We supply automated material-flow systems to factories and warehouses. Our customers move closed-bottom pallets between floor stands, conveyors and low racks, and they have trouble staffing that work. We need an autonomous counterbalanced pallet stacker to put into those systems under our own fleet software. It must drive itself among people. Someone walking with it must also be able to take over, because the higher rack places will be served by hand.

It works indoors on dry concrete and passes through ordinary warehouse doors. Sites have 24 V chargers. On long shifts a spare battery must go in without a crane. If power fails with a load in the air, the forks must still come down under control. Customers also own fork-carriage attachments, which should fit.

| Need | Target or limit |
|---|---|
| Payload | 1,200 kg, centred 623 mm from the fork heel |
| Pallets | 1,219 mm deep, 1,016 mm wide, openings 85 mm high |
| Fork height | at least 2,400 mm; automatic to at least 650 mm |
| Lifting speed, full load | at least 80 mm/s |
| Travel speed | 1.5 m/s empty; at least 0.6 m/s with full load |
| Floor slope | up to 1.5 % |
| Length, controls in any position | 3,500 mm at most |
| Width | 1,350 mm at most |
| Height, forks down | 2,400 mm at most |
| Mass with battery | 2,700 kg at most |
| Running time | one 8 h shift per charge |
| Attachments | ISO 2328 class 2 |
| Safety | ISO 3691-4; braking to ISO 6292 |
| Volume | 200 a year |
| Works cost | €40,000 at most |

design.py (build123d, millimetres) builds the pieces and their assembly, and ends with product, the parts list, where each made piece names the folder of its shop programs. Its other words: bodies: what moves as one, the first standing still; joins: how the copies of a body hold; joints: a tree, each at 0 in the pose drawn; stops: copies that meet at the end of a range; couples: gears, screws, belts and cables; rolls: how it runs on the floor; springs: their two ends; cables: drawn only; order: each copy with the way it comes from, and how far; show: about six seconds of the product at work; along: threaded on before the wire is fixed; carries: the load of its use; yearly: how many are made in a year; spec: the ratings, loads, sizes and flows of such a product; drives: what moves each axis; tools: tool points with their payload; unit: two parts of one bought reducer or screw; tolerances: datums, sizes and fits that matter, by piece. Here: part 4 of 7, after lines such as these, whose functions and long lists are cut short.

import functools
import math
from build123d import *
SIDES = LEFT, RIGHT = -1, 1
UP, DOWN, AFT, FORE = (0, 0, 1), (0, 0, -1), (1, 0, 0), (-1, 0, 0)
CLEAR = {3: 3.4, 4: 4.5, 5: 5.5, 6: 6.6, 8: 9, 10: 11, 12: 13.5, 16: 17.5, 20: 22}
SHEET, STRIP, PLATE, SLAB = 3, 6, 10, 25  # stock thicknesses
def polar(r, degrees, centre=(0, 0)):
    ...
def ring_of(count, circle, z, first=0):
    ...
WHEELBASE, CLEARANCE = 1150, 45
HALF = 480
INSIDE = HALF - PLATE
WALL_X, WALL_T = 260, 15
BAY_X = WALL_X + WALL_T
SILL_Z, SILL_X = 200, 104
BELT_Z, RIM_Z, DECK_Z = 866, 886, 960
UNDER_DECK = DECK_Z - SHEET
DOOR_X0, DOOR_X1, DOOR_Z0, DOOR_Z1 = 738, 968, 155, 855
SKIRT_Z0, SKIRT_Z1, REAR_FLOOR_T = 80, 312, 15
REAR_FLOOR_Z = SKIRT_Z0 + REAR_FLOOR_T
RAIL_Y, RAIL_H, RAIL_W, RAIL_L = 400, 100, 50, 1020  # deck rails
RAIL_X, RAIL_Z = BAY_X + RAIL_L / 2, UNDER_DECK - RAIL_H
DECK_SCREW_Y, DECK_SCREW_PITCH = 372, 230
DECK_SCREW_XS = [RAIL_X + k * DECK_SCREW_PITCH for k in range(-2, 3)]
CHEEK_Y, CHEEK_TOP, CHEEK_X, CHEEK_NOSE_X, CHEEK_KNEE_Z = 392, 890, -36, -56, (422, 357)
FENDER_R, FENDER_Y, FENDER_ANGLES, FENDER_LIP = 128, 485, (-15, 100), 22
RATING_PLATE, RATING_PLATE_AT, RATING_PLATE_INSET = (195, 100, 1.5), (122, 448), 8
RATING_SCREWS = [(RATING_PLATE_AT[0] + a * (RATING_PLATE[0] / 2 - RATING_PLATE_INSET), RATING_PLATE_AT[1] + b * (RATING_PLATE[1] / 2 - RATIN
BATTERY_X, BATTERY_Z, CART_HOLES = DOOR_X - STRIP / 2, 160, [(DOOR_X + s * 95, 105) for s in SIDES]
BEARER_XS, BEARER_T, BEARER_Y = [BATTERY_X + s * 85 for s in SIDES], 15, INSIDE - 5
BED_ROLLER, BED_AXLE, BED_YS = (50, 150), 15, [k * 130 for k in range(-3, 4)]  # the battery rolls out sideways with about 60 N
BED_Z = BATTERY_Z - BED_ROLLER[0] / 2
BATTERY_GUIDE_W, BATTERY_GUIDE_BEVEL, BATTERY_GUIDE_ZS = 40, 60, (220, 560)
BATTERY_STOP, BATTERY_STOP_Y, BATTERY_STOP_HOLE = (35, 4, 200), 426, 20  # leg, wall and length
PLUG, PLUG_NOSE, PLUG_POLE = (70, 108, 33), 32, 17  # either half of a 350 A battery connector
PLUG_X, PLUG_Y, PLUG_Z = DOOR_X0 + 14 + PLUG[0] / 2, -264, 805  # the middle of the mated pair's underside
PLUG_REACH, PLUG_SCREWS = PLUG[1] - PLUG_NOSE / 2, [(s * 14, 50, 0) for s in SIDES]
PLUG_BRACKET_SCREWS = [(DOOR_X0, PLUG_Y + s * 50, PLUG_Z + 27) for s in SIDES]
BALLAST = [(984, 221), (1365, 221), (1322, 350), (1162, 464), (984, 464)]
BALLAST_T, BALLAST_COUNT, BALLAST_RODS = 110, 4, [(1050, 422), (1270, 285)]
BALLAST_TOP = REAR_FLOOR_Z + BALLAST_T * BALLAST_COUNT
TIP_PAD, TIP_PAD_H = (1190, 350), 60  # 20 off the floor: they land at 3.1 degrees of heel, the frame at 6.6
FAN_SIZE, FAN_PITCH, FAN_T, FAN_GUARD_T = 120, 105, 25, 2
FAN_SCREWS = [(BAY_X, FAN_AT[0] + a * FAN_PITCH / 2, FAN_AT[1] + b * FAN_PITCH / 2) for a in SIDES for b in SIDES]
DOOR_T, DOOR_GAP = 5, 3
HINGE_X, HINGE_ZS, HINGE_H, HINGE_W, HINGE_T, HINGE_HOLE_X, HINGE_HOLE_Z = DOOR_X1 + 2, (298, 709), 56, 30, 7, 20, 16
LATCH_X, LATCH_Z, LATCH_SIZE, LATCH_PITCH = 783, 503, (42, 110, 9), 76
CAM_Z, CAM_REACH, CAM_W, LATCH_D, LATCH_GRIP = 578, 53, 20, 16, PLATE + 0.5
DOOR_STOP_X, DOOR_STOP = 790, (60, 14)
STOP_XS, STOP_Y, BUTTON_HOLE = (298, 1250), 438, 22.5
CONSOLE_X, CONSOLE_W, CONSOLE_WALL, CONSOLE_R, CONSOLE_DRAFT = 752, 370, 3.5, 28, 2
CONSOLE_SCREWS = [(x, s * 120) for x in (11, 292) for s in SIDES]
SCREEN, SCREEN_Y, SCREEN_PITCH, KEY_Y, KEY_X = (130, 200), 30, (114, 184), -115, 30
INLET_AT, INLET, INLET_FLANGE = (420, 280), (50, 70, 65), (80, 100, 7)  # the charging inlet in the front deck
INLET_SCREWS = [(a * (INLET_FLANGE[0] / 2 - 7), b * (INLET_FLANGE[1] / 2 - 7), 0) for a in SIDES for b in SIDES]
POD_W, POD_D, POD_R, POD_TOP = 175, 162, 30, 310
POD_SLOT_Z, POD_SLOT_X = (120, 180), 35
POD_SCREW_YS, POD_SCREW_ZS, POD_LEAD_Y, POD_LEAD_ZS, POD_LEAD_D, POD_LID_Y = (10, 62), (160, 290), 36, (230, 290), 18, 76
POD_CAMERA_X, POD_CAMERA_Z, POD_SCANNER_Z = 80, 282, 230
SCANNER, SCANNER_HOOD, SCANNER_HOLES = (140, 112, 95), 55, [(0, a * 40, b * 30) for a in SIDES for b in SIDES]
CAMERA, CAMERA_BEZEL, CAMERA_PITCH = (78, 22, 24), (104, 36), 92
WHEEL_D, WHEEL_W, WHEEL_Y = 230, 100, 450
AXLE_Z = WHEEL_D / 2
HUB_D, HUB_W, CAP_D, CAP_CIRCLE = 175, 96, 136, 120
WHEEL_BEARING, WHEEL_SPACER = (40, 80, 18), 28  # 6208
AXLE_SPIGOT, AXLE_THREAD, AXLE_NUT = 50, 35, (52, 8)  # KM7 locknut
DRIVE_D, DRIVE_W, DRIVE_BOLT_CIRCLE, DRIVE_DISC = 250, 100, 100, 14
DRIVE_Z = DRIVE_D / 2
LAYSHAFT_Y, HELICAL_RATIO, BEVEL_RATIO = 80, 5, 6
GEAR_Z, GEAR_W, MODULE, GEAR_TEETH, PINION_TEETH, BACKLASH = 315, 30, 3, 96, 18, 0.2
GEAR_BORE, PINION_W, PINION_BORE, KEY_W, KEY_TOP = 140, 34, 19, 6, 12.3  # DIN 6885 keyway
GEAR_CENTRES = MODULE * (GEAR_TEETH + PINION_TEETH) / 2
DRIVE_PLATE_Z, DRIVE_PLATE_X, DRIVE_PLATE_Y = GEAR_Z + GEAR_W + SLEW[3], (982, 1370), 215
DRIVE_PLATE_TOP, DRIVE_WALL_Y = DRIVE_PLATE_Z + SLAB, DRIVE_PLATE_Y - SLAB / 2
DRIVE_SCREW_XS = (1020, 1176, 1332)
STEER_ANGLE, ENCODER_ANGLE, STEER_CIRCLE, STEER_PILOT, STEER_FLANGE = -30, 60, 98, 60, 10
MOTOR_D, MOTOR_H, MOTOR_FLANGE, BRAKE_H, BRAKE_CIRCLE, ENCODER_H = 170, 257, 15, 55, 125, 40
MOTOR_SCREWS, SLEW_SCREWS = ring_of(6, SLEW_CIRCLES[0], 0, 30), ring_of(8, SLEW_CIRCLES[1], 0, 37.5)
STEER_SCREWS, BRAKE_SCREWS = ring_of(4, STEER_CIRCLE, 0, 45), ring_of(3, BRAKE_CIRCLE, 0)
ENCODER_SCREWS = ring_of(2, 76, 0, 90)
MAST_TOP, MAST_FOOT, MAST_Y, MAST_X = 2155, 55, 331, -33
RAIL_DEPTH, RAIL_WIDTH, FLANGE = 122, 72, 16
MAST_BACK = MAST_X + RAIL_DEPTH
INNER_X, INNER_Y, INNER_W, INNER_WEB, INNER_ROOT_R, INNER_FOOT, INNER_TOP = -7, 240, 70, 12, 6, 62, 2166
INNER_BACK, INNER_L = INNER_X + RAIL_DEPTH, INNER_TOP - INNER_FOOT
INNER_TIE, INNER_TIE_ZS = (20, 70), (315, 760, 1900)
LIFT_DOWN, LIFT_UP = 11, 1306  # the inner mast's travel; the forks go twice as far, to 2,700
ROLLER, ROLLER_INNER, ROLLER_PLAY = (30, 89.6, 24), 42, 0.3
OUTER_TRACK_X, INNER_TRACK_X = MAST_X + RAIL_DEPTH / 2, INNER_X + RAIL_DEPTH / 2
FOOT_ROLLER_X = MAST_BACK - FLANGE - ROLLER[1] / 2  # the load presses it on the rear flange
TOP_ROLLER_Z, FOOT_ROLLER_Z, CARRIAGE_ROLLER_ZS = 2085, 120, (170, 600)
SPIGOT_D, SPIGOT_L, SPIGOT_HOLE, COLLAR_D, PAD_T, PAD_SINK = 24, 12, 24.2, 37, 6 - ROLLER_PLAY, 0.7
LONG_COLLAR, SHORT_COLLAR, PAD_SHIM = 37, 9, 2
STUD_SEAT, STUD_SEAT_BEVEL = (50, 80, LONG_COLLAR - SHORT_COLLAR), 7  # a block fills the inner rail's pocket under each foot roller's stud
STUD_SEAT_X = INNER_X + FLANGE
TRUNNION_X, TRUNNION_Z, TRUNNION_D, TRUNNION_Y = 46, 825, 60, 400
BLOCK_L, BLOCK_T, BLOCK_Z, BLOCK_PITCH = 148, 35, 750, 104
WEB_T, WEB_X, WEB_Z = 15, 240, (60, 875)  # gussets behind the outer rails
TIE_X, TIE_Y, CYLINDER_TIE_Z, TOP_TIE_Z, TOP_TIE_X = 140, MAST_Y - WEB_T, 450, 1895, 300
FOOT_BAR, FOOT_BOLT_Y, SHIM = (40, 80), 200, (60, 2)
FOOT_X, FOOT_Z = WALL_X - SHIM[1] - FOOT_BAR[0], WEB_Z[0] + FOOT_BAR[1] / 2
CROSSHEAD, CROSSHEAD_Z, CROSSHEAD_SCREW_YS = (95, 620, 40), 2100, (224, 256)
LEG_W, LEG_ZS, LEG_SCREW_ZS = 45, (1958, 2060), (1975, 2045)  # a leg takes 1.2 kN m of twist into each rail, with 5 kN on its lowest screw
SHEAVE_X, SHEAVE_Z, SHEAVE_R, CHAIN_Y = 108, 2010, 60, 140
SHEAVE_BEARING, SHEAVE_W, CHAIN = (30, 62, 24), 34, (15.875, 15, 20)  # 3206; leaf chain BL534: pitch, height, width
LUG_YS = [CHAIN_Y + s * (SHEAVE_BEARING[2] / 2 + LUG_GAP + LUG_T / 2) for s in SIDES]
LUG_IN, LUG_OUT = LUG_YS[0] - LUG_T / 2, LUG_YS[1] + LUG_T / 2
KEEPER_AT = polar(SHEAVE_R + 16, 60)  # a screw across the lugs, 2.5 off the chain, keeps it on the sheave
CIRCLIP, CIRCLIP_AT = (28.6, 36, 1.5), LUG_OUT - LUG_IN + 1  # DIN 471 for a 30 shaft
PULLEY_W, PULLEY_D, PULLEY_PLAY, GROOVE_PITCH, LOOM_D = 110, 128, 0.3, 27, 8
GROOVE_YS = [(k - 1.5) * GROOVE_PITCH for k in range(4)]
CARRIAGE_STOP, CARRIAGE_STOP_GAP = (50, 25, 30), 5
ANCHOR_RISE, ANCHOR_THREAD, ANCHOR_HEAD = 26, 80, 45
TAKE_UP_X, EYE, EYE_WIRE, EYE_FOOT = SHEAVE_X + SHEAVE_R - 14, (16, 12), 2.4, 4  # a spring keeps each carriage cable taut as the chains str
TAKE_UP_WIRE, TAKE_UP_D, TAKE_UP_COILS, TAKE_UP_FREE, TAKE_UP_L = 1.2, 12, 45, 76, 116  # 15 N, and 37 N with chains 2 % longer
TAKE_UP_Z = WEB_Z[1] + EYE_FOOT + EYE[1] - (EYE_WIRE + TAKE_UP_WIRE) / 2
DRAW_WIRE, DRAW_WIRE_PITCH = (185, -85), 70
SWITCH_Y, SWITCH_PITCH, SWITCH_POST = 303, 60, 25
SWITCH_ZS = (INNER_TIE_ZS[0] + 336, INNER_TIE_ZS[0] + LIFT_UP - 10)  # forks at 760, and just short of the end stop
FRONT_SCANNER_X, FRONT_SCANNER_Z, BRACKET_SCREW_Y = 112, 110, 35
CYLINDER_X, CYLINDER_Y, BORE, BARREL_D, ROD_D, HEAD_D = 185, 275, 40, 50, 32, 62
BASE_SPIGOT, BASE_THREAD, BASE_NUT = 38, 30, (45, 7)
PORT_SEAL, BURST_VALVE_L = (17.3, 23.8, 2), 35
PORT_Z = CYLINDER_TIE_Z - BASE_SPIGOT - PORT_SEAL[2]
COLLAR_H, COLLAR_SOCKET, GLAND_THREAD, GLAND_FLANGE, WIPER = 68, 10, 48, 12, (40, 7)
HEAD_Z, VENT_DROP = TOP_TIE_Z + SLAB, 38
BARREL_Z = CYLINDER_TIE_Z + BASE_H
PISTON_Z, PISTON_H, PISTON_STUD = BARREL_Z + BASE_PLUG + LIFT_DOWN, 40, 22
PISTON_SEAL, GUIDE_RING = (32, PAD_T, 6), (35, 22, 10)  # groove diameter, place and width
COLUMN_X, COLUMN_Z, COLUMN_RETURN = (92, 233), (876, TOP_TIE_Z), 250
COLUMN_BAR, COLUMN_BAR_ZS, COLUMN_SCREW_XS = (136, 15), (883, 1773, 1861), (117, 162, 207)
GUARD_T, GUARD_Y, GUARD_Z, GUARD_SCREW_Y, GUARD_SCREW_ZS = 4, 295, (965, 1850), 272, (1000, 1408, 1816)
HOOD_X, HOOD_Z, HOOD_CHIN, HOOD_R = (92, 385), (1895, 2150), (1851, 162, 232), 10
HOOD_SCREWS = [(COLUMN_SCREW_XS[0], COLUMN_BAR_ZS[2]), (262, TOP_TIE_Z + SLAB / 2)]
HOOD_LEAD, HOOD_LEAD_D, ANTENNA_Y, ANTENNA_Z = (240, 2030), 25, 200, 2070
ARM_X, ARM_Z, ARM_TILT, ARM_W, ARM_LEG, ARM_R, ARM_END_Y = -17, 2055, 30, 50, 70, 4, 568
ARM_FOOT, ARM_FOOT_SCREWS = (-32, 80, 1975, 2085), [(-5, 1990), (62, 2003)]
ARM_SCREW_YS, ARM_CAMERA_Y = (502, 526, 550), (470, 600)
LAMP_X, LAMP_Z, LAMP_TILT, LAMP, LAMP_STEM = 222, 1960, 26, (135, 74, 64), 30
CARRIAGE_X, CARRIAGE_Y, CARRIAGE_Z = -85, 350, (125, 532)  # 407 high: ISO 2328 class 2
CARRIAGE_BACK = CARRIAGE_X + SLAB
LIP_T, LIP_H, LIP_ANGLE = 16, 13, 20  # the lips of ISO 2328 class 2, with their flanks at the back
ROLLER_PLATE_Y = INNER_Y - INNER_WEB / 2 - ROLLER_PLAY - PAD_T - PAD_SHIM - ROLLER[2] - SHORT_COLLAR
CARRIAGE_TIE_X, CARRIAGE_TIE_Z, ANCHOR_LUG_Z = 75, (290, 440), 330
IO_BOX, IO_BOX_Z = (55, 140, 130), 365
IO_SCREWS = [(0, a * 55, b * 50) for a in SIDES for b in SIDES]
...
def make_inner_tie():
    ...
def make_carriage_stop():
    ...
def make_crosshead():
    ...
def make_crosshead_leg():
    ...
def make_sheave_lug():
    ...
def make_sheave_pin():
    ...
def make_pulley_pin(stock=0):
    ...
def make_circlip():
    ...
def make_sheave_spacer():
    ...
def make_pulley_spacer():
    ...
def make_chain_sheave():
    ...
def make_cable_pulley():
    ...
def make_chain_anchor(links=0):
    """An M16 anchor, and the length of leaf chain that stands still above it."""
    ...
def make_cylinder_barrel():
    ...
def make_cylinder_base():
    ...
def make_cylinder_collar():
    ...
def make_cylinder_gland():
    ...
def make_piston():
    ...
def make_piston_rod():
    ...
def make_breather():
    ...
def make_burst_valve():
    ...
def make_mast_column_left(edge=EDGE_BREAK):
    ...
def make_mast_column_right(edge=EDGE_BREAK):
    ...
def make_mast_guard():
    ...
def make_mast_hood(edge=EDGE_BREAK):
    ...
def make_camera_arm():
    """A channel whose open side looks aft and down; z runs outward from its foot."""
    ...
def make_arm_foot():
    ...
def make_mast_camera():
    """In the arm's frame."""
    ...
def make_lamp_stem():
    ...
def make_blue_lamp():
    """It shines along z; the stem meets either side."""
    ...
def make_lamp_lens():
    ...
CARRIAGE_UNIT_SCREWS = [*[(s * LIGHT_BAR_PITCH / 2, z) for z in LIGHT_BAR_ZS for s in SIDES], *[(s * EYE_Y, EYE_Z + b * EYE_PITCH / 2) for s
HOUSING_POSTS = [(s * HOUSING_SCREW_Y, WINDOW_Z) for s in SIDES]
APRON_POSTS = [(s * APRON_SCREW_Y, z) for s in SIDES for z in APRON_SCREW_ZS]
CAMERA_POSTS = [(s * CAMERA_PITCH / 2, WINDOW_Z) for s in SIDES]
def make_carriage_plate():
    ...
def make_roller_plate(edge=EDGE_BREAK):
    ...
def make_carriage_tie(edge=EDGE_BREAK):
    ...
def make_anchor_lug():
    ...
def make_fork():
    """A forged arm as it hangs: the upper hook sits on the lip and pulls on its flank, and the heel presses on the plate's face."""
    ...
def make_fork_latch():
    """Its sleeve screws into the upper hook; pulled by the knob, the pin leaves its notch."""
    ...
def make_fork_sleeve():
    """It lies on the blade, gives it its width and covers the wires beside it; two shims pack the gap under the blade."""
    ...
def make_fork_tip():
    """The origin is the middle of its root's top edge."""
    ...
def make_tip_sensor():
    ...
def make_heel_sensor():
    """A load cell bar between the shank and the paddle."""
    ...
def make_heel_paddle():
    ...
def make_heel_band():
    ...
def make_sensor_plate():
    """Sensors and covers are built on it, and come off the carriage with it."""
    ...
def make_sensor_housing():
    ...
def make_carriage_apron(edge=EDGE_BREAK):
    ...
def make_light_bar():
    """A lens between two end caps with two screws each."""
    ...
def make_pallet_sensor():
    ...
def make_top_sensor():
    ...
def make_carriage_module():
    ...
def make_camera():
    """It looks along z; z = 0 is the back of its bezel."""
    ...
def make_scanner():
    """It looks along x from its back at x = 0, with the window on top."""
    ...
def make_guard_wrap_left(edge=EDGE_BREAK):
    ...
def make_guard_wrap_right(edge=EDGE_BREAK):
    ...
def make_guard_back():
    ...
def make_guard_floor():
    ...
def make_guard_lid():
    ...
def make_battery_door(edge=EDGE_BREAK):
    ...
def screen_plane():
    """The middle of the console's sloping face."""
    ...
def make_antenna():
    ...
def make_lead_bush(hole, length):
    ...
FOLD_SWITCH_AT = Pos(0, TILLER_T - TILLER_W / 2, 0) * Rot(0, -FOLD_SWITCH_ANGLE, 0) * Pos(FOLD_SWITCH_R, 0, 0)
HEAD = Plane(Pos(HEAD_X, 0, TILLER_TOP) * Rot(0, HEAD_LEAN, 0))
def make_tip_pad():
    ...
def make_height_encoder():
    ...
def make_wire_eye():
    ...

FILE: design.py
def make_height_switch():
    with BuildPart() as part:
        block(0, 20, -11, 11, -40, 40)
        holes([(20, 0, s * SWITCH_PITCH / 2) for s in SIDES], AFT, CLEAR[4], 20)
    return part.part


def make_switch_magnet():
    with BuildPart() as part:
        block(-10, 10, -10, 0, -24, 24)
        holes([(0, 0, s * 15) for s in SIDES], across(1), CLEAR[4], 10)
    return part.part


# ---------------------------------------------------------------- standard parts

CAP_HEAD = {3: (5.5, 2.5), 4: (7, 3), 5: (8.5, 4), 6: (10, 5), 8: (13, 6), 10: (16, 8), 12: (18, 10), 20: (30, 17)}  # head and key
BUTTON_HEAD = {3: (5.7, 2), 4: (7.6, 2.5), 5: (9.5, 3), 6: (10.5, 4), 8: (14, 5)}
HEX_HEAD = {8: (13, 5.3)}
NUTS = {4: (7, 3.2), 5: (8, 4.7), 6: (10, 5.2), 12: (18, 10.8), 16: (24, 14.8), 20: (30, 18)}  # across flats and height


@functools.cache
def make_fastener(standard, d, length):
    r = d / 2
    with BuildPart() as part:
        if standard == "ISO4032":
            with BuildSketch():
                RegularPolygon(NUTS[d][0] / 2, 6, major_radius=False)
                circles([(0, 0)], d)
            extrude(amount=NUTS[d][1])
        elif standard == "ISO4017":
            with BuildSketch():
                RegularPolygon(HEX_HEAD[d][0] / 2, 6, major_radius=False)
            extrude(amount=HEX_HEAD[d][1])
            bosses([(0, 0, 0)], DOWN, d, length)
        elif standard in ("ROD", "ISO4026", "ISO2338"):
            bosses([(0, 0, 0)], UP if standard == "ISO2338" else DOWN, d, length)
        else:
            if standard == "ISO4762":
                (head, key), top = CAP_HEAD[d], d
                crown = [(r, 0), (head / 2, 0), (head / 2, 0.9 * top), (head / 2 - 0.1 * top, top)]
            elif standard == "ISO10642":
                key, top = BUTTON_HEAD[d][1], 0
                crown = [(r, -0.62 * d), (1.12 * d, 0)]
            elif standard == "TAPPING":
                key, top = 0.6 * d, 0.83 * d
                crown = [(r, 0.8 * d - length), (r, 0), (0.95 * d, 0), (0.95 * d, 0.48 * d), (0.64 * d, top)]
            else:
                (head, key), top = BUTTON_HEAD[d], 0.55 * d
                crown = [(r, 0), (head / 2, 0), (head / 2, 0.15 * top), (0.4 * head, 0.6 * top), (0.6 * key + 0.1, top)]
            with BuildSketch(Plane.XZ):
                outline((0, -length), (0.1 * d if standard == "TAPPING" else r, -length), *crown, (0, top))
            revolve(axis=Axis.Z)
            with BuildSketch(Plane.XY.offset(top)):
                RegularPolygon(key / 2, 6, major_radius=False)
            extrude(amount=-0.35 * d, mode=Mode.SUBTRACT)
    return part.part


@functools.cache
def make_post(d, length):
    """A hexagon spacer with a stud below and a tapped hole on top."""
    with BuildPart() as part:
        with BuildSketch():
            RegularPolygon(0.85 * d, 6, major_radius=False)
        extrude(amount=length)
        bosses([(0, 0, 0)], DOWN, d, 1.6 * d)
        holes([(0, 0, length)], UP, d, 2 * d)
    return part.part


# ---------------------------------------------------------------- places

DRIVE = Pos(WHEELBASE, 0, 0)
MOTOR = DRIVE * Pos(0, 0, DRIVE_PLATE_Z)
CASES = [DRIVE * Rot(0, 0, angle) * Pos(GEAR_CENTRES, 0, DRIVE_PLATE_TOP) for angle in (STEER_ANGLE, ENCODER_ANGLE)]
PINIONS = [case * Pos(0, 0, GEAR_Z + (GEAR_W - PINION_W) / 2 - DRIVE_PLATE_TOP) * Rot(0, 0, 180 / PINION_TEETH) for case in CASES]
WHEELS = [spot((0, s * WHEEL_Y, AXLE_Z), across(s), (-s, 0, 0)) for s in SIDES]
WHEEL_BEARINGS = [wheel * Pos(0, 0, z) for wheel in WHEELS for z in (-WHEEL_SPACER / 2 - WHEEL_BEARING[2], WHEEL_SPACER / 2)]

PODS = [pod_place(s) for s in SIDES]
LONG_STUDS = [spot((INNER_TRACK_X, s * (MAST_Y - FLANGE), TOP_ROLLER_Z), across(-s)) for s in SIDES]
STUD_SEATS = [spot((STUD_SEAT_X, s * (INNER_Y + INNER_WEB / 2), FOOT_ROLLER_Z), across(s), AFT) for s in SIDES]
SHORT_STUDS = [*[seat * Pos(FOOT_ROLLER_X - STUD_SEAT_X, 0, STUD_SEAT[2]) for seat in STUD_SEATS], *[spot((INNER_TRACK_X, s * ROLLER_PLATE_Y, z), across(s)) for s in SIDES for z in CARRIAGE_ROLLER_ZS]]
ROLLERS = [*[p * Pos(0, 0, LONG_COLLAR) for p in LONG_STUDS], *[p * Pos(0, 0, SHORT_COLLAR) for p in SHORT_STUDS]]
SHEAVES = [spot((SHEAVE_X, s * (CHAIN_Y - SHEAVE_BEARING[2] / 2), SHEAVE_Z), across(s)) for s in SIDES]
LUG_PINS = [spot((SHEAVE_X, s * LUG_OUT, SHEAVE_Z), across(-s)) for s in SIDES]
KEEPERS = [spot((SHEAVE_X + KEEPER_AT[0], s * LUG_IN, SHEAVE_Z + KEEPER_AT[1]), across(-s)) for s in SIDES]
PULLEY = spot((SHEAVE_X, 0, SHEAVE_Z), across(LEFT))
CYLINDERS = [Pos(CYLINDER_X, s * CYLINDER_Y, 0) for s in SIDES]
PADS = [*[p * Pos(0, 0, ROLLER[2] + PAD_SHIM) for p in ROLLERS], PULLEY * Pos(0, 0, PULLEY_W / 2 + PULLEY_PLAY),
        *[p * Rot(180, 0, 0) for p in LUG_PINS + PINIONS + [c * Pos(0, 0, PISTON_Z + PAD_T) for c in CYLINDERS]]]
CHAIN_FEET = [(SHEAVE_X + SHEAVE_R, s * CHAIN_Y, WEB_Z[1]) for s in SIDES]
CHAIN_ENDS = [(SHEAVE_X - SHEAVE_R, s * CHAIN_Y, ANCHOR_LUG_Z + SLAB) for s in SIDES]
CHAIN_LINKS = int((SHEAVE_Z - LIFT_DOWN - CHAIN[1] - WEB_Z[1] - ANCHOR_RISE - ANCHOR_HEAD) / CHAIN[0])
ARMS = [spot((ARM_X, s * (MAST_Y + STRIP), ARM_Z), across(s), (math.cos(math.radians(ARM_TILT)), 0, -math.sin(math.radians(ARM_TILT)))) for s in SIDES]
LAMPS = [Pos(LAMP_X, s * (MAST_Y + SHEET + LAMP_STEM + LAMP[1] / 2), LAMP_Z) * Rot(0, -90 - LAMP_TILT, 0) for s in SIDES]
FORKS = [Pos(0, s * FORK_Y, 0) for s in SIDES]
SLEEVE_SCREWS = [fork * spot((x, 0, FORK_Z - FORK_T), DOWN) for fork in FORKS for x in SLEEVE_SCREW_XS]
CAMERA_POST = 24
CAMERAS = [*[pod * spot((POD_CAMERA_X, s * POD_W / 2, POD_CAMERA_Z), across(s), AFT) for s, pod in zip(SIDES, PODS)], spot((SENSOR_X - CAMERA_POST, 0, WINDOW_Z), FORE, across(1))]
SCANNERS = [*[pod * Pos(PLATE, 0, POD_SCANNER_Z) * Rot(180, 0, 0) for pod in PODS], Pos(FRONT_SCANNER_X, 0, FRONT_SCANNER_Z) * Rot(0, 0, 180)]
HINGES = [Pos(HINGE_X, s * (HALF + HINGE_T), z) * Rot(90 + 90 * s, 0, 0) for s in SIDES for z in HINGE_ZS]
SCREEN_PLACE = Pos(CONSOLE_X, 0, DECK_Z) * screen_plane().location
STOP_BUTTONS = [Pos(x, s * STOP_Y, DECK_Z) for x in STOP_XS for s in SIDES]
ANTENNAS = [spot((HOOD_X[1], s * ANTENNA_Y, ANTENNA_Z), AFT) for s in SIDES]
SCREEN_SCREWS = [SCREEN_PLACE * Pos(a * SCREEN_PITCH[0] / 2, SCREEN_Y + b * SCREEN_PITCH[1] / 2, 0) for a in SIDES for b in SIDES]
KEY_SWITCHES = [SCREEN_PLACE * Pos(s * KEY_X, KEY_Y, 0) for s in SIDES]
INLET_PLACE, PLUG_PLACE = Pos(*INLET_AT, DECK_Z), Pos(PLUG_X, PLUG_Y, PLUG_Z)
BED = [spot((BATTERY_X, y, BED_Z), AFT) for y in BED_YS]
LIGHT_SEATS = [*[spot((RAIL_X + a * LIGHT_OFFSET, s * RAIL_Y, LIGHT_Z), across(s), (-s, 0, 0)) for a in SIDES for s in SIDES], spot((BEAM_TONGUE[0], 0, LIGHT_Z), AFT, across(1))]
BOARD_SEAT = spot((TRAY_FACE, *BOARD_AT), AFT, across(1))
BOARD_POSTS = [*[seat * Pos(s * LIGHT_HOLE_PITCH / 2, 0, 0) for seat in LIGHT_SEATS for s in SIDES], *[BOARD_SEAT * Pos(x, y, 0) for x, y in BOARD_HOLES]]
TURRET, PIVOT = Pos(TILLER_X, 0, DECK_Z), Pos(TILLER_X, 0, PIVOT_Z)
TILLER_BEARINGS = [TURRET * Pos(0, 0, z) for z in (TURRET_FLANGE[1] - TILLER_BEARING[2], -TURRET_L)]
SENSOR_ROTOR = TURRET * Pos(0, 0, -TURRET_L - SENSOR_H - SENSOR_COLLAR)
PINS = [(0, 0), polar(STOP_R, STOP_ANGLE)]  # the tiller's pivot and its stop
LATCHES = [spot((LATCH_X, s * HALF, CAM_Z), across(s), AFT) for s in SIDES]
TAKE_UPS = [Pos(TAKE_UP_X, y, TAKE_UP_Z) for y in GROOVE_YS]
GUARD_SCREWS = spots([(COLUMN_X[1], s * GUARD_SCREW_Y, z) for s in SIDES for z in GUARD_SCREW_ZS], AFT)
GUARD_BUSHES = [pod * spot((-PLATE, s * POD_LEAD_Y, z), FORE) for s, pod in zip(SIDES, PODS) for z in POD_LEAD_ZS]
SWITCH_POSTS = spots([(MAST_BACK, -SWITCH_Y, z + b * SWITCH_PITCH / 2) for z in SWITCH_ZS for b in SIDES], AFT)
WASHER = (6.4, 12, 1.6)  # ISO 7089 M6
SPRING_LEAN = math.degrees(math.atan2(SPRING_HIGH[0] - SPRING_LOW[0], SPRING_HIGH[1] - SPRING_LOW[1]))
SPRINGS = [PIVOT * Pos(SPRING_LOW[0], s * (SPRING_D + 0.6) / 2, SPRING_LOW[1]) * Rot(0, SPRING_LEAN, 0) * Pos(0, 0, -(SPRING_PIN + SPRING_WIRE) / 2) for s in SIDES]
GRIPS = PIVOT * HEAD.location
PUMP_PLACE = Pos(BAY_X + PUMP_X, PUMP_Y, PUMP_Z)
GAUGE = Pos(BAY_X, PUMP_Y, PUMP_Z) * spot(GAUGE_PORT, across(1))


def flipped(side):
    """Turns a flat piece over for the left side."""
    return Rot(90 - 90 * side, 0, 0)


def unit_place(name):
    x, y, z = UNITS[name][:3]
    way = -1 if x == PANEL_X else 1
    return spot((x, y, z), (way, 0, 0), across(way))


def within(places, inner):
    return [outer * place for outer in places for place in inner]


CAP, BUTTON, SUNK, NUT = "ISO4762", "ISO7380", "ISO10642", "ISO4032"
# Screws and loose nuts are fitted with medium thread lock, save those that touch plastics. The DIN 929 weld nuts are drawn as plain nuts
FASTENERS = {  # standard, diameter, length, places
    "Hub cap screw": (BUTTON, 5, 10, within(WHEELS, spots(ring_of(3, CAP_CIRCLE, HUB_W / 2, 90), UP))),
    "Rating plate screw": (BUTTON, 3, 6, spots([(x, -CHEEK_Y - RATING_PLATE[2], z) for x, z in RATING_SCREWS], across(LEFT))),
    "Ballast rod": ("ROD", 20, 500, [Pos(x, s * y, BALLAST_TOP + 23) for s in SIDES for x, y in BALLAST_RODS]),
    "Ballast nut": (NUT, 20, 0, [spot((x, s * y, z), way) for z, way in ((SKIRT_Z0, DOWN), (BALLAST_TOP, UP)) for s in SIDES for x, y in BALLAST_RODS]),
    "Guard screw": ("ISO4017", 8, 20, [pod * spot((-PLATE, s * y, z), FORE) for s, pod in zip(SIDES, PODS) for y in POD_SCREW_YS for z in POD_SCREW_ZS]),
    "Guard lid screw": (BUTTON, 5, 10, within(PODS, [Pos(PLATE / 2, s * POD_LID_Y, POD_TOP) for s in SIDES])),
    "Rear scanner screw": (SUNK, 5, 16, within(SCANNERS[:2], spots(moved(SCANNER_HOLES, x=-PLATE), FORE))),
    "Front scanner screw": (CAP, 5, 12, within(SCANNERS[2:], spots(moved(SCANNER_HOLES, x=-5), FORE))),
    "Camera weld nut": (NUT, 4, 0, within(CAMERAS[:2], spots([(s * CAMERA_PITCH / 2, 0, -SHEET) for s in SIDES], DOWN))),
    "Camera screw": (BUTTON, 4, 10, within(CAMERAS, [Pos(s * CAMERA_PITCH / 2, 0, SHEET) for s in SIDES])),
    "Drive plate screw": (CAP, 12, 45, [Pos(x, s * DRIVE_WALL_Y, DRIVE_PLATE_TOP) for s in SIDES for x in DRIVE_SCREW_XS]),
    "Slewing ring screw": (CAP, 10, 50, within([DRIVE], spots(moved(SLEW_SCREWS, z=DRIVE_PLATE_TOP), UP))),
    "Traction motor screw": (CAP, 10, 100, within([MOTOR], spots(moved(MOTOR_SCREWS, z=MOTOR_FLANGE), UP))),
    "Steering flange screw": (CAP, 6, 25, within(CASES, spots(moved(STEER_SCREWS, z=STEER_FLANGE), UP))),
    "Brake screw": (CAP, 6, 65, within([MOTOR], spots(moved(BRAKE_SCREWS, z=MOTOR_H + BRAKE_H), UP))),
    "Traction encoder screw": (CAP, 5, 12, within([MOTOR], spots(moved(ENCODER_SCREWS, z=MOTOR_H + BRAKE_H + UNIT_BASE), UP))),
    "Wheel bolt": (CAP, 12, 30, spots([(WHEELBASE + x, 0, DRIVE_Z + z) for x, z, _ in ring_of(5, DRIVE_BOLT_CIRCLE, 0, 90)], across(-1))),
    "Pad screw, thread lock": (SUNK, 6, 16, within(PADS, [Pos(0, 0, PAD_T - PAD_SINK)])),
    "Trunnion screw": (CAP, 12, 70, [Pos(TRUNNION_X + a * BLOCK_PITCH / 2, s * (TRUNNION_Y - BLOCK_T / 2), CHEEK_TOP - 14) for s in SIDES for a in SIDES]),
    "Mast foot screw": (CAP, 20, 50, spots([(BAY_X, s * FOOT_BOLT_Y, FOOT_Z) for s in SIDES], AFT)),
    "Scanner bracket screw": (BUTTON, 8, 16, spots([(FOOT_X + FOOT_BAR[0] / 2, s * BRACKET_SCREW_Y, WEB_Z[0] - 5) for s in SIDES], DOWN)),
    "Crosshead screw": (CAP, 12, 110, spots([(INNER_BACK + CROSSHEAD[0], s * y, CROSSHEAD_Z + CROSSHEAD[2] / 2) for s in SIDES for y in CROSSHEAD_SCREW_YS], AFT)),
    "Leg screw": (CAP, 12, 60, spots([(INNER_BACK + LEG_W, s * CROSSHEAD_SCREW_YS[0], z) for s in SIDES for z in LEG_SCREW_ZS], AFT)),
    "Chain keeper screw": (CAP, 12, 90, KEEPERS),
    "Chain keeper nut": (NUT, 12, 0, within(KEEPERS, [spot((0, 0, LUG_IN - LUG_OUT), DOWN)])),
    "Rod screw": (CAP, 12, 60, within(CYLINDERS, [Pos(0, 0, CROSSHEAD_Z + CROSSHEAD[2])])),
    "Anchor lock nut": (NUT, 16, 0, spots(CHAIN_FEET + CHAIN_ENDS, UP)),
    "Anchor nut": (NUT, 16, 0, spots(moved(CHAIN_FEET + CHAIN_ENDS, z=-SLAB), DOWN)),
    "Height encoder screw": (CAP, 5, 16, [Pos(DRAW_WIRE[0], DRAW_WIRE[1] + s * DRAW_WIRE_PITCH / 2, CYLINDER_TIE_Z + UNIT_BASE) for s in SIDES]),
    "Height switch screw": (CAP, 4, 25, within(SWITCH_POSTS, [Pos(0, 0, SWITCH_POST + 20)])),
    "Magnet screw": (CAP, 4, 16, spots([(INNER_BACK + INNER_TIE[0] / 2, -INNER_Y - INNER_W / 2 - 10, INNER_TIE_ZS[0] + s * 15) for s in SIDES], across(-1))),
    "Column screw": (BUTTON, 6, 16, [spot((x, s * MAST_Y, z), across(s)) for s in SIDES for z in COLUMN_BAR_ZS[:2] for x in COLUMN_SCREW_XS]),
    "Hood screw": (BUTTON, 6, 16, [spot((x, s * (MAST_Y + SHEET), z), across(s)) for s in SIDES for x, z in HOOD_SCREWS]),
    "Mast guard screw": (BUTTON, 5, 16, within(GUARD_SCREWS, [Pos(0, 0, GUARD_T + WASHER[2])])),
    "Column weld nut": (NUT, 5, 0, within(GUARD_SCREWS, [spot((0, 0, -SHEET), DOWN)])),
    "Arm foot screw": (CAP, 8, 20, [spot((x, s * (MAST_Y + STRIP), z), across(s)) for s in SIDES for x, z in ARM_FOOT_SCREWS]),
    "Mast camera screw": (BUTTON, 5, 10, within(ARMS, spots([(0, 0, y - MAST_Y - STRIP) for y in ARM_SCREW_YS], FORE))),
    "Lamp screw": (CAP, 8, 45, [spot((LAMP_X, s * MAST_Y, LAMP_Z), across(-s)) for s in SIDES]),
    "Fork stop screw": (CAP, 8, 12, [Pos(CARRIAGE_X + LIP_T / 2, s * FORK_STOP_Y, CARRIAGE_Z[1]) for s in SIDES]),
    "Fork tip screw": (CAP, 8, 60, within(FORKS, spots([(TIP_X - TIP_GRIP, s * TIP_SCREW_Y, FORK_Z + TIP_SCREW_Z) for s in SIDES], FORE))),
    "Sleeve screw": (SUNK, 5, 16, SLEEVE_SCREWS),
    "Heel sensor screw": (CAP, 5, 20, within(FORKS, spots([(SHANK_X - 12, s * HEEL_SCREW_Y, HEEL_CELL_Z) for s in SIDES], FORE))),
    "Paddle screw": (BUTTON, 5, 10, within(FORKS, [spot((SHANK_X - 7, s * PADDLE_W / 2, HEEL_CELL_Z), across(s)) for s in SIDES])),
    "Band screw": (BUTTON, 6, 12, within(FORKS, [spot((BAND_SCREW_X, s * (SHANK_W / 2 + SHEET + 0.3), z), across(s)) for s in SIDES for z in BAND_SCREW_ZS])),
    "Carriage sensor screw": (SUNK, 4, 16, spots([(CARRIAGE_X, *p) for p in CARRIAGE_UNIT_SCREWS], AFT)),
    "Sensor plate screw": (CAP, 6, 25, spots([(SENSOR_X, *p) for p in SENSOR_PLATE_SCREWS], FORE)),
    "Top sensor screw": (CAP, 4, 25, [Pos(CARRIAGE_X + LIP_T / 2, y, CARRIAGE_Z[1] + 20) for y in TOP_SENSOR_YS]),
    "Module screw": (CAP, 5, 16, spots(moved(IO_SCREWS, x=CARRIAGE_TIE_X + PLATE, z=IO_BOX_Z), AFT)),
    "Carriage cover screw": (BUTTON, 5, 10, spots([*[(HOUSING_X, *p) for p in HOUSING_POSTS], *[(APRON_X, *p) for p in APRON_POSTS]], FORE)),
    "Battery stop screw": (CAP, 6, 16, [Pos(x, s * (BATTERY_STOP_Y + BATTERY_STOP_HOLE), DOOR_Z0 + BATTERY_STOP[1]) for s in SIDES for x in BEARER_XS]),
    "Plug bracket screw": (CAP, 5, 12, spots(moved(PLUG_BRACKET_SCREWS, x=STRIP), AFT)),
    "Plug screw": (CAP, 6, 40, within([PLUG_PLACE], spots(moved(PLUG_SCREWS, z=PLUG[2]), UP))),
    "Inlet screw": (BUTTON, 4, 8, within([INLET_PLACE], spots(moved(INLET_SCREWS, z=-SHEET), DOWN))),
    "Door leaf screw": (SUNK, 5, 12, within(HINGES, spots([(-HINGE_HOLE_X, 0, b * HINGE_HOLE_Z) for b in SIDES], across(-1)))),
    "Frame leaf screw": (SUNK, 5, 16, within(HINGES, spots([(HINGE_HOLE_X, 0, b * HINGE_HOLE_Z) for b in SIDES], across(-1)))),
    "Handle screw": (BUTTON, 5, 10, [spot((LATCH_X, s * (HALF - DOOR_T), LATCH_Z + b * LATCH_PITCH / 2), across(-s)) for s in SIDES for b in SIDES]),
    "Cam screw": (BUTTON, 5, 8, within(LATCHES, [spot((0, 0, -LATCH_GRIP - DOOR_T), DOWN)])),
    "Deck screw": (BUTTON, 6, 12, [Pos(x, s * DECK_SCREW_Y, DECK_Z) for x in DECK_SCREW_XS for s in SIDES]),
    "Console screw": ("TAPPING", 4.2, 16, spots([(CONSOLE_X + x, y, UNDER_DECK) for x, y in CONSOLE_SCREWS], DOWN)),
    "Screen screw": (BUTTON, 4, 16, within(SCREEN_SCREWS, [Pos(0, 0, 5)])),
    "Screen nut": (NUT, 4, 0, within(SCREEN_SCREWS, [spot((0, 0, -CONSOLE_WALL), DOWN)])),
    "Turret screw": (BUTTON, 6, 20, within([TURRET], spots(moved(TURRET_SCREWS[2:], z=TURRET_FLANGE[1]), UP))),
    "Stop bush screw": (CAP, 6, 35, within([TURRET], spots(moved(TURRET_SCREWS[:2], z=TURRET_FLANGE[1] + STOP_BUSH), UP))),
    "Angle sensor screw": (CAP, 4, 35, within([TURRET], spots(moved(SENSOR_SCREWS, z=-TURRET_L - SENSOR_H), DOWN))),
    "Rotor set screw": ("ISO4026", 4, 6, [SENSOR_ROTOR * spot((SENSOR_HUB / 2 - 0.02, 0, SENSOR_COLLAR / 2), AFT)]),
    "Spring pin": ("ISO2338", SPRING_PIN, 55, [PIVOT * spot((SPRING_LOW[0], 55 / 2, SPRING_LOW[1]), across(-1))]),
    "Pivot screw, thread lock": (BUTTON, 8, 16, [PIVOT * spot((x, s * TILLER_W / 2, z), across(s)) for x, z in PINS for s in SIDES]),
    "Spacer screw": (BUTTON, 5, 12, [PIVOT * spot((SPRING_HIGH[0], s * TILLER_W / 2, SPRING_HIGH[1]), across(s)) for s in SIDES]),
    "Head bolt": (CAP, 6, 75, [PIVOT * spot((x, -TILLER_W / 2, z), across(-1)) for x, z in HEAD_BOLTS]),
    "Node screw": (BUTTON, 4, 10, [PIVOT * spot((NODE_AT[0], TILLER_W / 2, NODE_AT[1] + s * NODE_PITCH / 2), across(1)) for s in SIDES]),
    "Fold switch screw": (BUTTON, 3, 10, within([PIVOT * FOLD_SWITCH_AT], spots(moved(FOLD_SWITCH_SCREWS, y=-TILLER_T), across(-1)))),
    "Head nut": (NUT, 6, 0, [PIVOT * spot((x, TILLER_W / 2, z), across(1)) for x, z in HEAD_BOLTS]),
    "Pump screw": (CAP, 8, 25, spots(moved(PUMP_FOOT_SCREWS, BAY_X + PUMP_FOOT[0], PUMP_Y, PUMP_Z), AFT)),
    "Pump flange screw": (CAP, 6, 20, [PUMP_PLACE * spot(p, (0, 0, s)) for s in SIDES for p in moved(PUMP_SCREWS, z=s * (PUMP_BLOCK_H / 2 + PUMP_FLANGE))]),
    "Panel screw": (CAP, 8, 20, spots(PANEL_SCREWS, FORE)),
    "Power unit screw": (CAP, 5, 16, spots(moved(screws_on(PANEL_X), x=-UNIT_BASE), FORE)),
    "Tray weld nut": (NUT, 5, 0, spots(moved(screws_on(TRAY_FACE), x=-SHEET), FORE)),
    "Tray unit screw": (BUTTON, 5, 16, spots(moved(screws_on(TRAY_FACE), x=UNIT_BASE), AFT)),
    "Horn screw": (CAP, 5, 16, spots(moved(screws_on(BAY_X), x=UNIT_BASE), AFT)),
    "Tray screw": (BUTTON, 6, 12, spots(moved(TRAY_MOUNTS, x=MOUNT_H + SHEET), AFT)),
    "Fan screw": (CAP, 4, 35, spots(moved(FAN_SCREWS, x=FAN_GUARD_T + FAN_T), AFT)),
    "Board screw": (BUTTON, 3, 6, within(BOARD_POSTS, [Pos(0, 0, BOARD_SPACER + BOARD_T)])),
}


def fitted(name):
    *kind, places = FASTENERS[name]
    return within(places, [make_fastener(*kind)])


if __name__ == "__main__":
    assembly = Compound(children=[
        # frame
        Pos(BAY_X, 0, CLEARANCE) * make_floor(),  # Floor-1
        Pos(WALL_X, 0, 0) * make_front_wall(),  # Front wall-1
        Pos(DOOR_X0 - PLATE, 0, 0) * make_front_bulkhead(),  # Front bulkhead-1
        Pos(DOOR_X1, 0, 0) * make_rear_bulkhead(),  # Rear bulkhead-1
        *within([Pos(0, s * (HALF - PLATE / 2), 0) for s in SIDES], [make_side_plate()]),  # Side plate
        Pos(0, 0, SKIRT_Z0) * make_rear_floor(),  # Rear floor-1
        Pos(0, 0, 0) * make_skirt(),  # Skirt-1
        *within([Pos(0, s * DRIVE_WALL_Y, 0) for s in SIDES], [make_drive_wall()]),  # Drive wall
        *within([Pos(0, s * (CHEEK_Y - SLAB / 2), 0) for s in SIDES], [make_cheek()]),  # Cheek
        Pos(0, -CHEEK_Y, 0) * make_rating_plate(),  # Rating plate-1
        *within([Pos(0, s * (CHEEK_Y + FENDER_Y) / 2, AXLE_Z) for s in SIDES], [make_fender()]),  # Fender
        *within([Pos(SILL_X, s * (CHEEK_Y + INSIDE) / 2, SILL_Z - PLATE) for s in SIDES], [make_sill()]),  # Sill
        *within([Pos(RAIL_X, s * RAIL_Y, UNDER_DECK) * Rot(0, 0, 90 + 90 * s) for s in SIDES], [make_deck_rail()]),  # Deck rail
        *within([Pos(x, 0, 0) for x in BEARER_XS], [make_battery_bearer()]),  # Battery bearer
        *within(BED, [make_roller_axle()]),  # Battery roller axle
        *within(BED, [Pos(0, 0, -BED_ROLLER[1] / 2) * ring(BED_AXLE + 0.1, *BED_ROLLER)]),  # Battery roller
        *within([Pos(DOOR_X1, 0, z) for z in BATTERY_GUIDE_ZS], [make_battery_guide()]),  # Battery guide
        *within([Pos(DOOR_STOP_X, s * (INSIDE + HALF - DOOR_T) / 2, DOOR_Z1) for s in SIDES], [make_door_stop()]),  # Door stop
        *within([Pos(TRUNNION_X, s * (TRUNNION_Y - BLOCK_T / 2), TRUNNION_Z) for s in SIDES], [make_trunnion_seat()]),  # Trunnion seat
        *within([Pos(TRUNNION_X, s * (TRUNNION_Y - BLOCK_T / 2), TRUNNION_Z) for s in SIDES], [make_trunnion_cap()]),  # Trunnion cap
        *within([Pos(BALLAST[0][0], s * BALLAST[0][1], REAR_FLOOR_Z + (k + 0.5) * BALLAST_T) * flipped(s) for s in SIDES for k in range(BALLAST_COUNT)], [make_ballast_slab()]),  # Ballast slab
        *within([Pos(TIP_PAD[0], s * TIP_PAD[1], SKIRT_Z0) for s in SIDES], [make_tip_pad()]),  # Anti-tip pad
        # load wheels
        *within([spot((0, s * CHEEK_Y, AXLE_Z), across(s)) for s in SIDES], [make_stub_axle()]),  # Stub axle
        *within(WHEELS, [make_wheel_hub()]),  # Wheel hub
        *within(WHEELS, [make_load_tyre()]),  # Load tyre
        *within(WHEELS, [Pos(0, 0, HUB_W / 2 - SHEET) * make_hub_cap()]),  # Hub cap
        *within(WHEEL_BEARINGS, [ring(WHEEL_BEARING[0], 53, WHEEL_BEARING[2])]),  # Wheel bearing inner ring
        *within(WHEEL_BEARINGS, [ring(53.1, *WHEEL_BEARING[1:])]),  # Wheel bearing outer ring
        *within(WHEELS, [Pos(0, 0, -WHEEL_SPACER / 2) * make_wheel_spacer()]),  # Wheel spacer
        *within(WHEELS, [Pos(0, 0, WHEEL_SPACER / 2 + WHEEL_BEARING[2]) * make_locknut(AXLE_THREAD, *AXLE_NUT)]),  # Axle locknut
        # drive and steering
        MOTOR * make_drive_plate(),  # Drive plate-1
        DRIVE * Pos(0, 0, GEAR_Z + GEAR_W) * make_slewing_outer(),  # Slewing bearing outer ring-1
        DRIVE * Pos(0, 0, GEAR_Z + GEAR_W) * make_slewing_inner(),  # Slewing bearing inner ring-1
        DRIVE * Pos(0, 0, GEAR_Z) * make_steering_gear(),  # Steering gear-1
        *within(PINIONS, [make_steering_pinion()]),  # Steering pinion

        CASES[0] * make_steering_motor(),  # Steering motor-1
        PINIONS[0] * make_pinion_shaft(),  # Steering motor shaft-1
        CASES[1] * make_steering_encoder(),  # Steering encoder-1
        PINIONS[1] * make_pinion_shaft(),  # Steering encoder shaft-1
        DRIVE * make_gearbox_housing(),  # Gearbox housing-1
        DRIVE * make_gearbox_input(),  # Gearbox input shaft-1
        DRIVE * Pos(0, LAYSHAFT_Y, 0) * make_gearbox_layshaft(),  # Gearbox layshaft-1
        DRIVE * Pos(0, 0, DRIVE_Z) * make_gearbox_output(),  # Gearbox output shaft-1
        DRIVE * Pos(0, 0, DRIVE_Z) * make_drive_wheel(),  # Drive wheel-1
        MOTOR * make_traction_motor(),  # Traction motor stator-1
        MOTOR * make_traction_rotor(),  # Traction motor rotor-1
        MOTOR * Pos(0, 0, MOTOR_H) * make_traction_brake(),  # Traction brake-1
        MOTOR * Pos(0, 0, MOTOR_H + BRAKE_H) * make_traction_encoder(),  # Traction encoder-1
        # outer mast
        Pos(0, -MAST_Y, 0) * make_outer_rail_left(),  # Outer rail left-1
        Pos(0, MAST_Y, 0) * make_outer_rail_right(),  # Outer rail right-1
        *within([Pos(0, s * (MAST_Y - WEB_T / 2), 0) for s in SIDES], [make_mast_gusset()]),  # Mast gusset
        Pos(FOOT_X, 0, FOOT_Z) * make_mast_foot(),  # Mast foot-1
        *within([Pos(WALL_X - SHIM[1], s * FOOT_BOLT_Y, FOOT_Z) for s in SIDES], [make_mast_shim()]),  # Mast shim
        Pos(0, 0, CYLINDER_TIE_Z) * make_cylinder_tie(),  # Cylinder tie-1
        Pos(0, 0, WEB_Z[1]) * make_anchor_tie(),  # Anchor tie-1
        Pos(0, 0, TOP_TIE_Z) * make_top_tie(),  # Top tie-1
        *within([Pos(MAST_BACK, s * (MAST_Y - SHEET - COLUMN_BAR[1] / 2), z) for s in SIDES for z in COLUMN_BAR_ZS], [make_column_bar()]),  # Column bar
        *within([spot((TRUNNION_X, s * MAST_Y, TRUNNION_Z), across(s)) for s in SIDES], [make_trunnion()]),  # Trunnion
        *within(LONG_STUDS, [make_long_stud()]),  # Long stud
        *within(SHORT_STUDS, [make_short_stud()]),  # Short stud
        *within(ROLLERS, [ring(ROLLER[0], ROLLER_INNER, ROLLER[2])]),  # Guide roller inner ring
        *within(ROLLERS, [ring(ROLLER_INNER + 0.1, *ROLLER[1:])]),  # Guide roller
        *within([*within(ROLLERS, [Pos(0, 0, ROLLER[2])]), *within(SLEEVE_SCREWS, [Pos(0, 0, -SHEET - PAD_SHIM)])], [make_pad_shim()]),  # Pad shim
        *within(PADS, [make_thrust_pad()]),  # Thrust pad
        Pos(0, 0, 0) * make_scanner_bracket(),  # Scanner bracket-1
        *within([Pos(TAKE_UP_X, y, WEB_Z[1]) for y in GROOVE_YS], [make_spring_eye()]),  # Spring eye
        *within(TAKE_UPS, [make_cable_spring()]),  # Cable spring
        *within(TAKE_UPS, [Pos(0, 0, TAKE_UP_L - (EYE_WIRE + TAKE_UP_WIRE) / 2) * make_cable_grip()]),  # Cable grip
        Pos(*DRAW_WIRE, CYLINDER_TIE_Z) * make_height_encoder(),  # Height encoder-1
        spot((*DRAW_WIRE, CROSSHEAD_Z), DOWN) * make_wire_eye(),  # Draw wire eye-1
        *within(SWITCH_POSTS, [make_post(4, SWITCH_POST)]),  # Switch post
        *within([Pos(MAST_BACK + SWITCH_POST, -SWITCH_Y, z) for z in SWITCH_ZS], [make_height_switch()]),  # Height switch
        Pos(INNER_BACK + INNER_TIE[0] / 2, -INNER_Y - INNER_W / 2, INNER_TIE_ZS[0]) * make_switch_magnet(),  # Switch magnet-1
        # inner mast
        *within([Pos(INNER_TRACK_X, s * INNER_Y, INNER_FOOT) for s in SIDES], [make_inner_rail()]),  # Inner rail
        *within([Pos(INNER_BACK, 0, z) for z in INNER_TIE_ZS], [make_inner_tie()]),  # Inner tie
        *within(STUD_SEATS, [make_stud_seat()]),  # Stud seat
        *within([Pos(INNER_TRACK_X, s * (INNER_Y - (INNER_WEB + CARRIAGE_STOP[1]) / 2), CARRIAGE_ROLLER_ZS[1] + ROLLER[1] / 2 + LIFT_UP + CARRIAGE_STOP_GAP) for s in SIDES], [make_carriage_stop()]),  # Carriage stop
        Pos(INNER_BACK, 0, CROSSHEAD_Z) * make_crosshead(),  # Crosshead-1
        *within([Pos(INNER_BACK, s * CROSSHEAD_SCREW_YS[0], 0) for s in SIDES], [make_crosshead_leg()]),  # Crosshead leg
        *within([Pos(SHEAVE_X, s * y, SHEAVE_Z) for s in SIDES for y in LUG_YS], [make_sheave_lug()]),  # Sheave lug
        *within(within(SHEAVES, [Rot(180, 0, 0), Pos(0, 0, SHEAVE_BEARING[2])]), [make_sheave_spacer()]),  # Sheave spacer
        *within(SHEAVES, [ring(SHEAVE_BEARING[0], ROLLER_INNER, SHEAVE_BEARING[2])]),  # Sheave bearing inner ring
        *within(SHEAVES, [ring(ROLLER_INNER + 0.1, *SHEAVE_BEARING[1:])]),  # Sheave bearing outer ring
        *within(SHEAVES, [Pos(0, 0, SHEAVE_BEARING[2] / 2) * make_chain_sheave()]),  # Chain sheave
        LUG_PINS[0] * make_sheave_pin(),  # Sheave pin-1
        LUG_PINS[0] * Pos(0, 0, CIRCLIP_AT) * make_circlip(),  # Circlip-1
        LUG_PINS[1] * make_pulley_pin(),  # Pulley pin-1
        LUG_PINS[1] * Pos(0, 0, LUG_OUT - LUG_IN) * make_pulley_spacer(),  # Pulley spacer-1
        PULLEY * make_cable_pulley(),  # Cable pulley-1
        *within([Pos(p) for p in moved(CHAIN_FEET, z=ANCHOR_RISE)], [make_chain_anchor(CHAIN_LINKS)]),  # Lift chain
        *within([Pos(p) for p in moved(CHAIN_ENDS, z=ANCHOR_RISE)], [make_chain_anchor()]),  # Chain anchor
        # lift cylinders
        *within(CYLINDERS, [Pos(0, 0, BARREL_Z) * make_cylinder_barrel()]),  # Cylinder barrel
        *within(CYLINDERS, [Pos(0, 0, CYLINDER_TIE_Z) * make_cylinder_base()]),  # Cylinder base
        *within(CYLINDERS, [Pos(0, 0, HEAD_Z) * make_cylinder_collar()]),  # Cylinder collar
        *within(CYLINDERS, [Pos(0, 0, HEAD_Z) * make_cylinder_gland()]),  # Cylinder gland
        *within(CYLINDERS, [Pos(0, 0, HEAD_Z + GLAND_FLANGE - WIPER[1]) * ring(ROD_D, *WIPER)]),  # Rod wiper
        *within(CYLINDERS, [Pos(0, 0, PISTON_Z) * make_piston()]),  # Piston
        *within(CYLINDERS, [Pos(0, 0, PISTON_Z + PISTON_SEAL[1]) * ring(PISTON_SEAL[0], BORE + 1, PISTON_SEAL[2])]),  # Piston seal
        *within(CYLINDERS, [Pos(0, 0, PISTON_Z + GUIDE_RING[1]) * ring(GUIDE_RING[0], BORE - 0.15, GUIDE_RING[2])]),  # Piston guide ring
        *within(CYLINDERS, [Pos(0, 0, PISTON_Z + PISTON_H) * make_piston_rod()]),  # Piston rod
        *within(CYLINDERS, [Pos(0, 0, CYLINDER_TIE_Z - SLAB - BASE_NUT[1]) * make_locknut(BASE_THREAD, *BASE_NUT)]),  # Cylinder locknut
        *within(CYLINDERS, [Pos(0, 0, PORT_Z) * ring(*PORT_SEAL)]),  # Port seal
        *within(CYLINDERS, [Pos(0, 0, PORT_Z) * make_burst_valve()]),  # Hose burst valve
        *within(CYLINDERS, [spot((HEAD_D / 2, 0, HEAD_Z - VENT_DROP), AFT) * make_breather()]),  # Breather
        # mast covers and mast head
        Pos(0, 0, 0) * make_mast_column_left(),  # Mast column left-1
        Pos(0, 0, 0) * make_mast_column_right(),  # Mast column right-1
        Pos(COLUMN_X[1], 0, 0) * make_mast_guard(),  # Mast guard-1
        *within(GUARD_SCREWS, [Pos(0, 0, GUARD_T) * ring(*WASHER)]),  # Mast guard washer
        Pos(0, 0, 0) * make_mast_hood(),  # Mast hood-1
        *within([Pos(0, s * (MAST_Y + STRIP / 2), 0) for s in SIDES], [make_arm_foot()]),  # Arm foot
        *within(ARMS, [make_camera_arm()]),  # Camera arm
        *within(ARMS, [make_mast_camera()]),  # Mast camera
        *within([spot((LAMP_X, s * (MAST_Y + SHEET), LAMP_Z), across(s)) for s in SIDES], [make_lamp_stem()]),  # Lamp stem
        *within(LAMPS, [make_blue_lamp()]),  # Blue lamp
        *within(within(LAMPS, [Pos(s * (LAMP[0] - LAMP[1]) / 2, 0, LAMP[2] / 2 - 4) for s in SIDES]), [make_lamp_lens()]),  # Blue lamp lens
        *within(ANTENNAS, [make_antenna()]),  # Antenna
        # carriage and forks
        Pos(CARRIAGE_X, 0, 0) * make_carriage_plate(),  # Carriage plate-1
        *within([Pos(0, s * (ROLLER_PLATE_Y - SLAB / 2), 0) for s in SIDES], [make_roller_plate()]),  # Roller plate
        Pos(CARRIAGE_TIE_X, 0, IO_BOX_Z) * make_carriage_tie(),  # Carriage tie-1
        *within([Pos(p) * flipped(s) for s, p in zip(SIDES, moved(CHAIN_ENDS, z=-SLAB / 2))], [make_anchor_lug()]),  # Anchor lug
        *within(FORKS, [make_fork()]),  # Fork
        *within(FORKS, [Pos(FORK_LATCH_X, 0, HOOK_Z[1]) * make_fork_latch()]),  # Fork latch
        *within(FORKS, [Pos(TIP_X, 0, FORK_Z - FORK_T / 2) * make_fork_sleeve()]),  # Fork sleeve
        *within(FORKS, [Pos(TIP_X, 0, FORK_Z) * make_fork_tip()]),  # Fork tip
        *within(FORKS, [spot((TIP_X - TIP_L, 0, FORK_Z + TIP_HOLE_Z), FORE) * make_tip_sensor()]),  # Tip sensor
        *within(FORKS, [Pos(SHANK_X, 0, HEEL_CELL_Z) * make_heel_sensor()]),  # Heel sensor
        *within(FORKS, [make_heel_paddle()]),  # Heel paddle
        *within(FORKS, [make_heel_band()]),  # Heel band
        Pos(SENSOR_X, 0, 0) * make_sensor_plate(),  # Sensor plate-1
        Pos(0, 0, 0) * make_sensor_housing(),  # Sensor housing-1
        Pos(0, 0, 0) * make_carriage_apron(),  # Carriage apron-1
        *within(spots([(SENSOR_X, *p) for p in HOUSING_POSTS], FORE), [make_post(5, SENSOR_X - HOUSING_X - SHEET)]),  # Housing post
        *within(spots([(SENSOR_X, *p) for p in APRON_POSTS], FORE), [make_post(5, SENSOR_X - APRON_X - SHEET)]),  # Apron post
        *within(spots([(SENSOR_X, *p) for p in CAMERA_POSTS], FORE), [make_post(4, CAMERA_POST)]),  # Camera post
        *within([Pos(SENSOR_X, 0, z) for z in LIGHT_BAR_ZS], [make_light_bar()]),  # Light bar
        *within([Pos(SENSOR_X, s * EYE_Y, EYE_Z) for s in SIDES], [make_pallet_sensor()]),  # Pallet sensor
        Pos(CARRIAGE_X + LIP_T / 2, 0, CARRIAGE_Z[1]) * make_top_sensor(),  # Load top sensor-1
        Pos(CARRIAGE_TIE_X, 0, IO_BOX_Z) * make_carriage_module(),  # Carriage module-1
        *within(spots(moved(MODULE_PORTS, x=CARRIAGE_TIE_X, z=IO_BOX_Z), UP), [make_cord_grip()]),  # Cord grip
        *within(spots([(CARRIAGE_BACK, s * FORK_LEAD[0], FORK_LEAD[1]) for s in SIDES], AFT), [make_lead_bush(CARRIAGE_LEAD_D, SLAB)]),  # Fork lead bush
        # scanner guards
        *within(GUARD_BUSHES, [make_lead_bush(POD_LEAD_D, 2 * PLATE - 1)]),  # Guard lead bush
        PODS[0] * make_guard_wrap_left(),  # Guard wrap left-1
        PODS[1] * make_guard_wrap_right(),  # Guard wrap right-1
        *within(PODS, [make_guard_back()]),  # Guard back
        *within(PODS, [Pos(0, 0, POD_SLOT_Z[0]) * make_guard_floor()]),  # Guard floor
        *within(PODS, [Pos(0, 0, POD_TOP - SHEET) * make_guard_lid()]),  # Guard lid
        *within(SCANNERS, [make_scanner()]),  # Safety scanner
        *within(CAMERAS, [make_camera()]),  # Depth camera
        # doors, covers and decks
        *within([Pos(0, s * (HALF - DOOR_T / 2), 0) for s in SIDES], [make_battery_door()]),  # Battery door
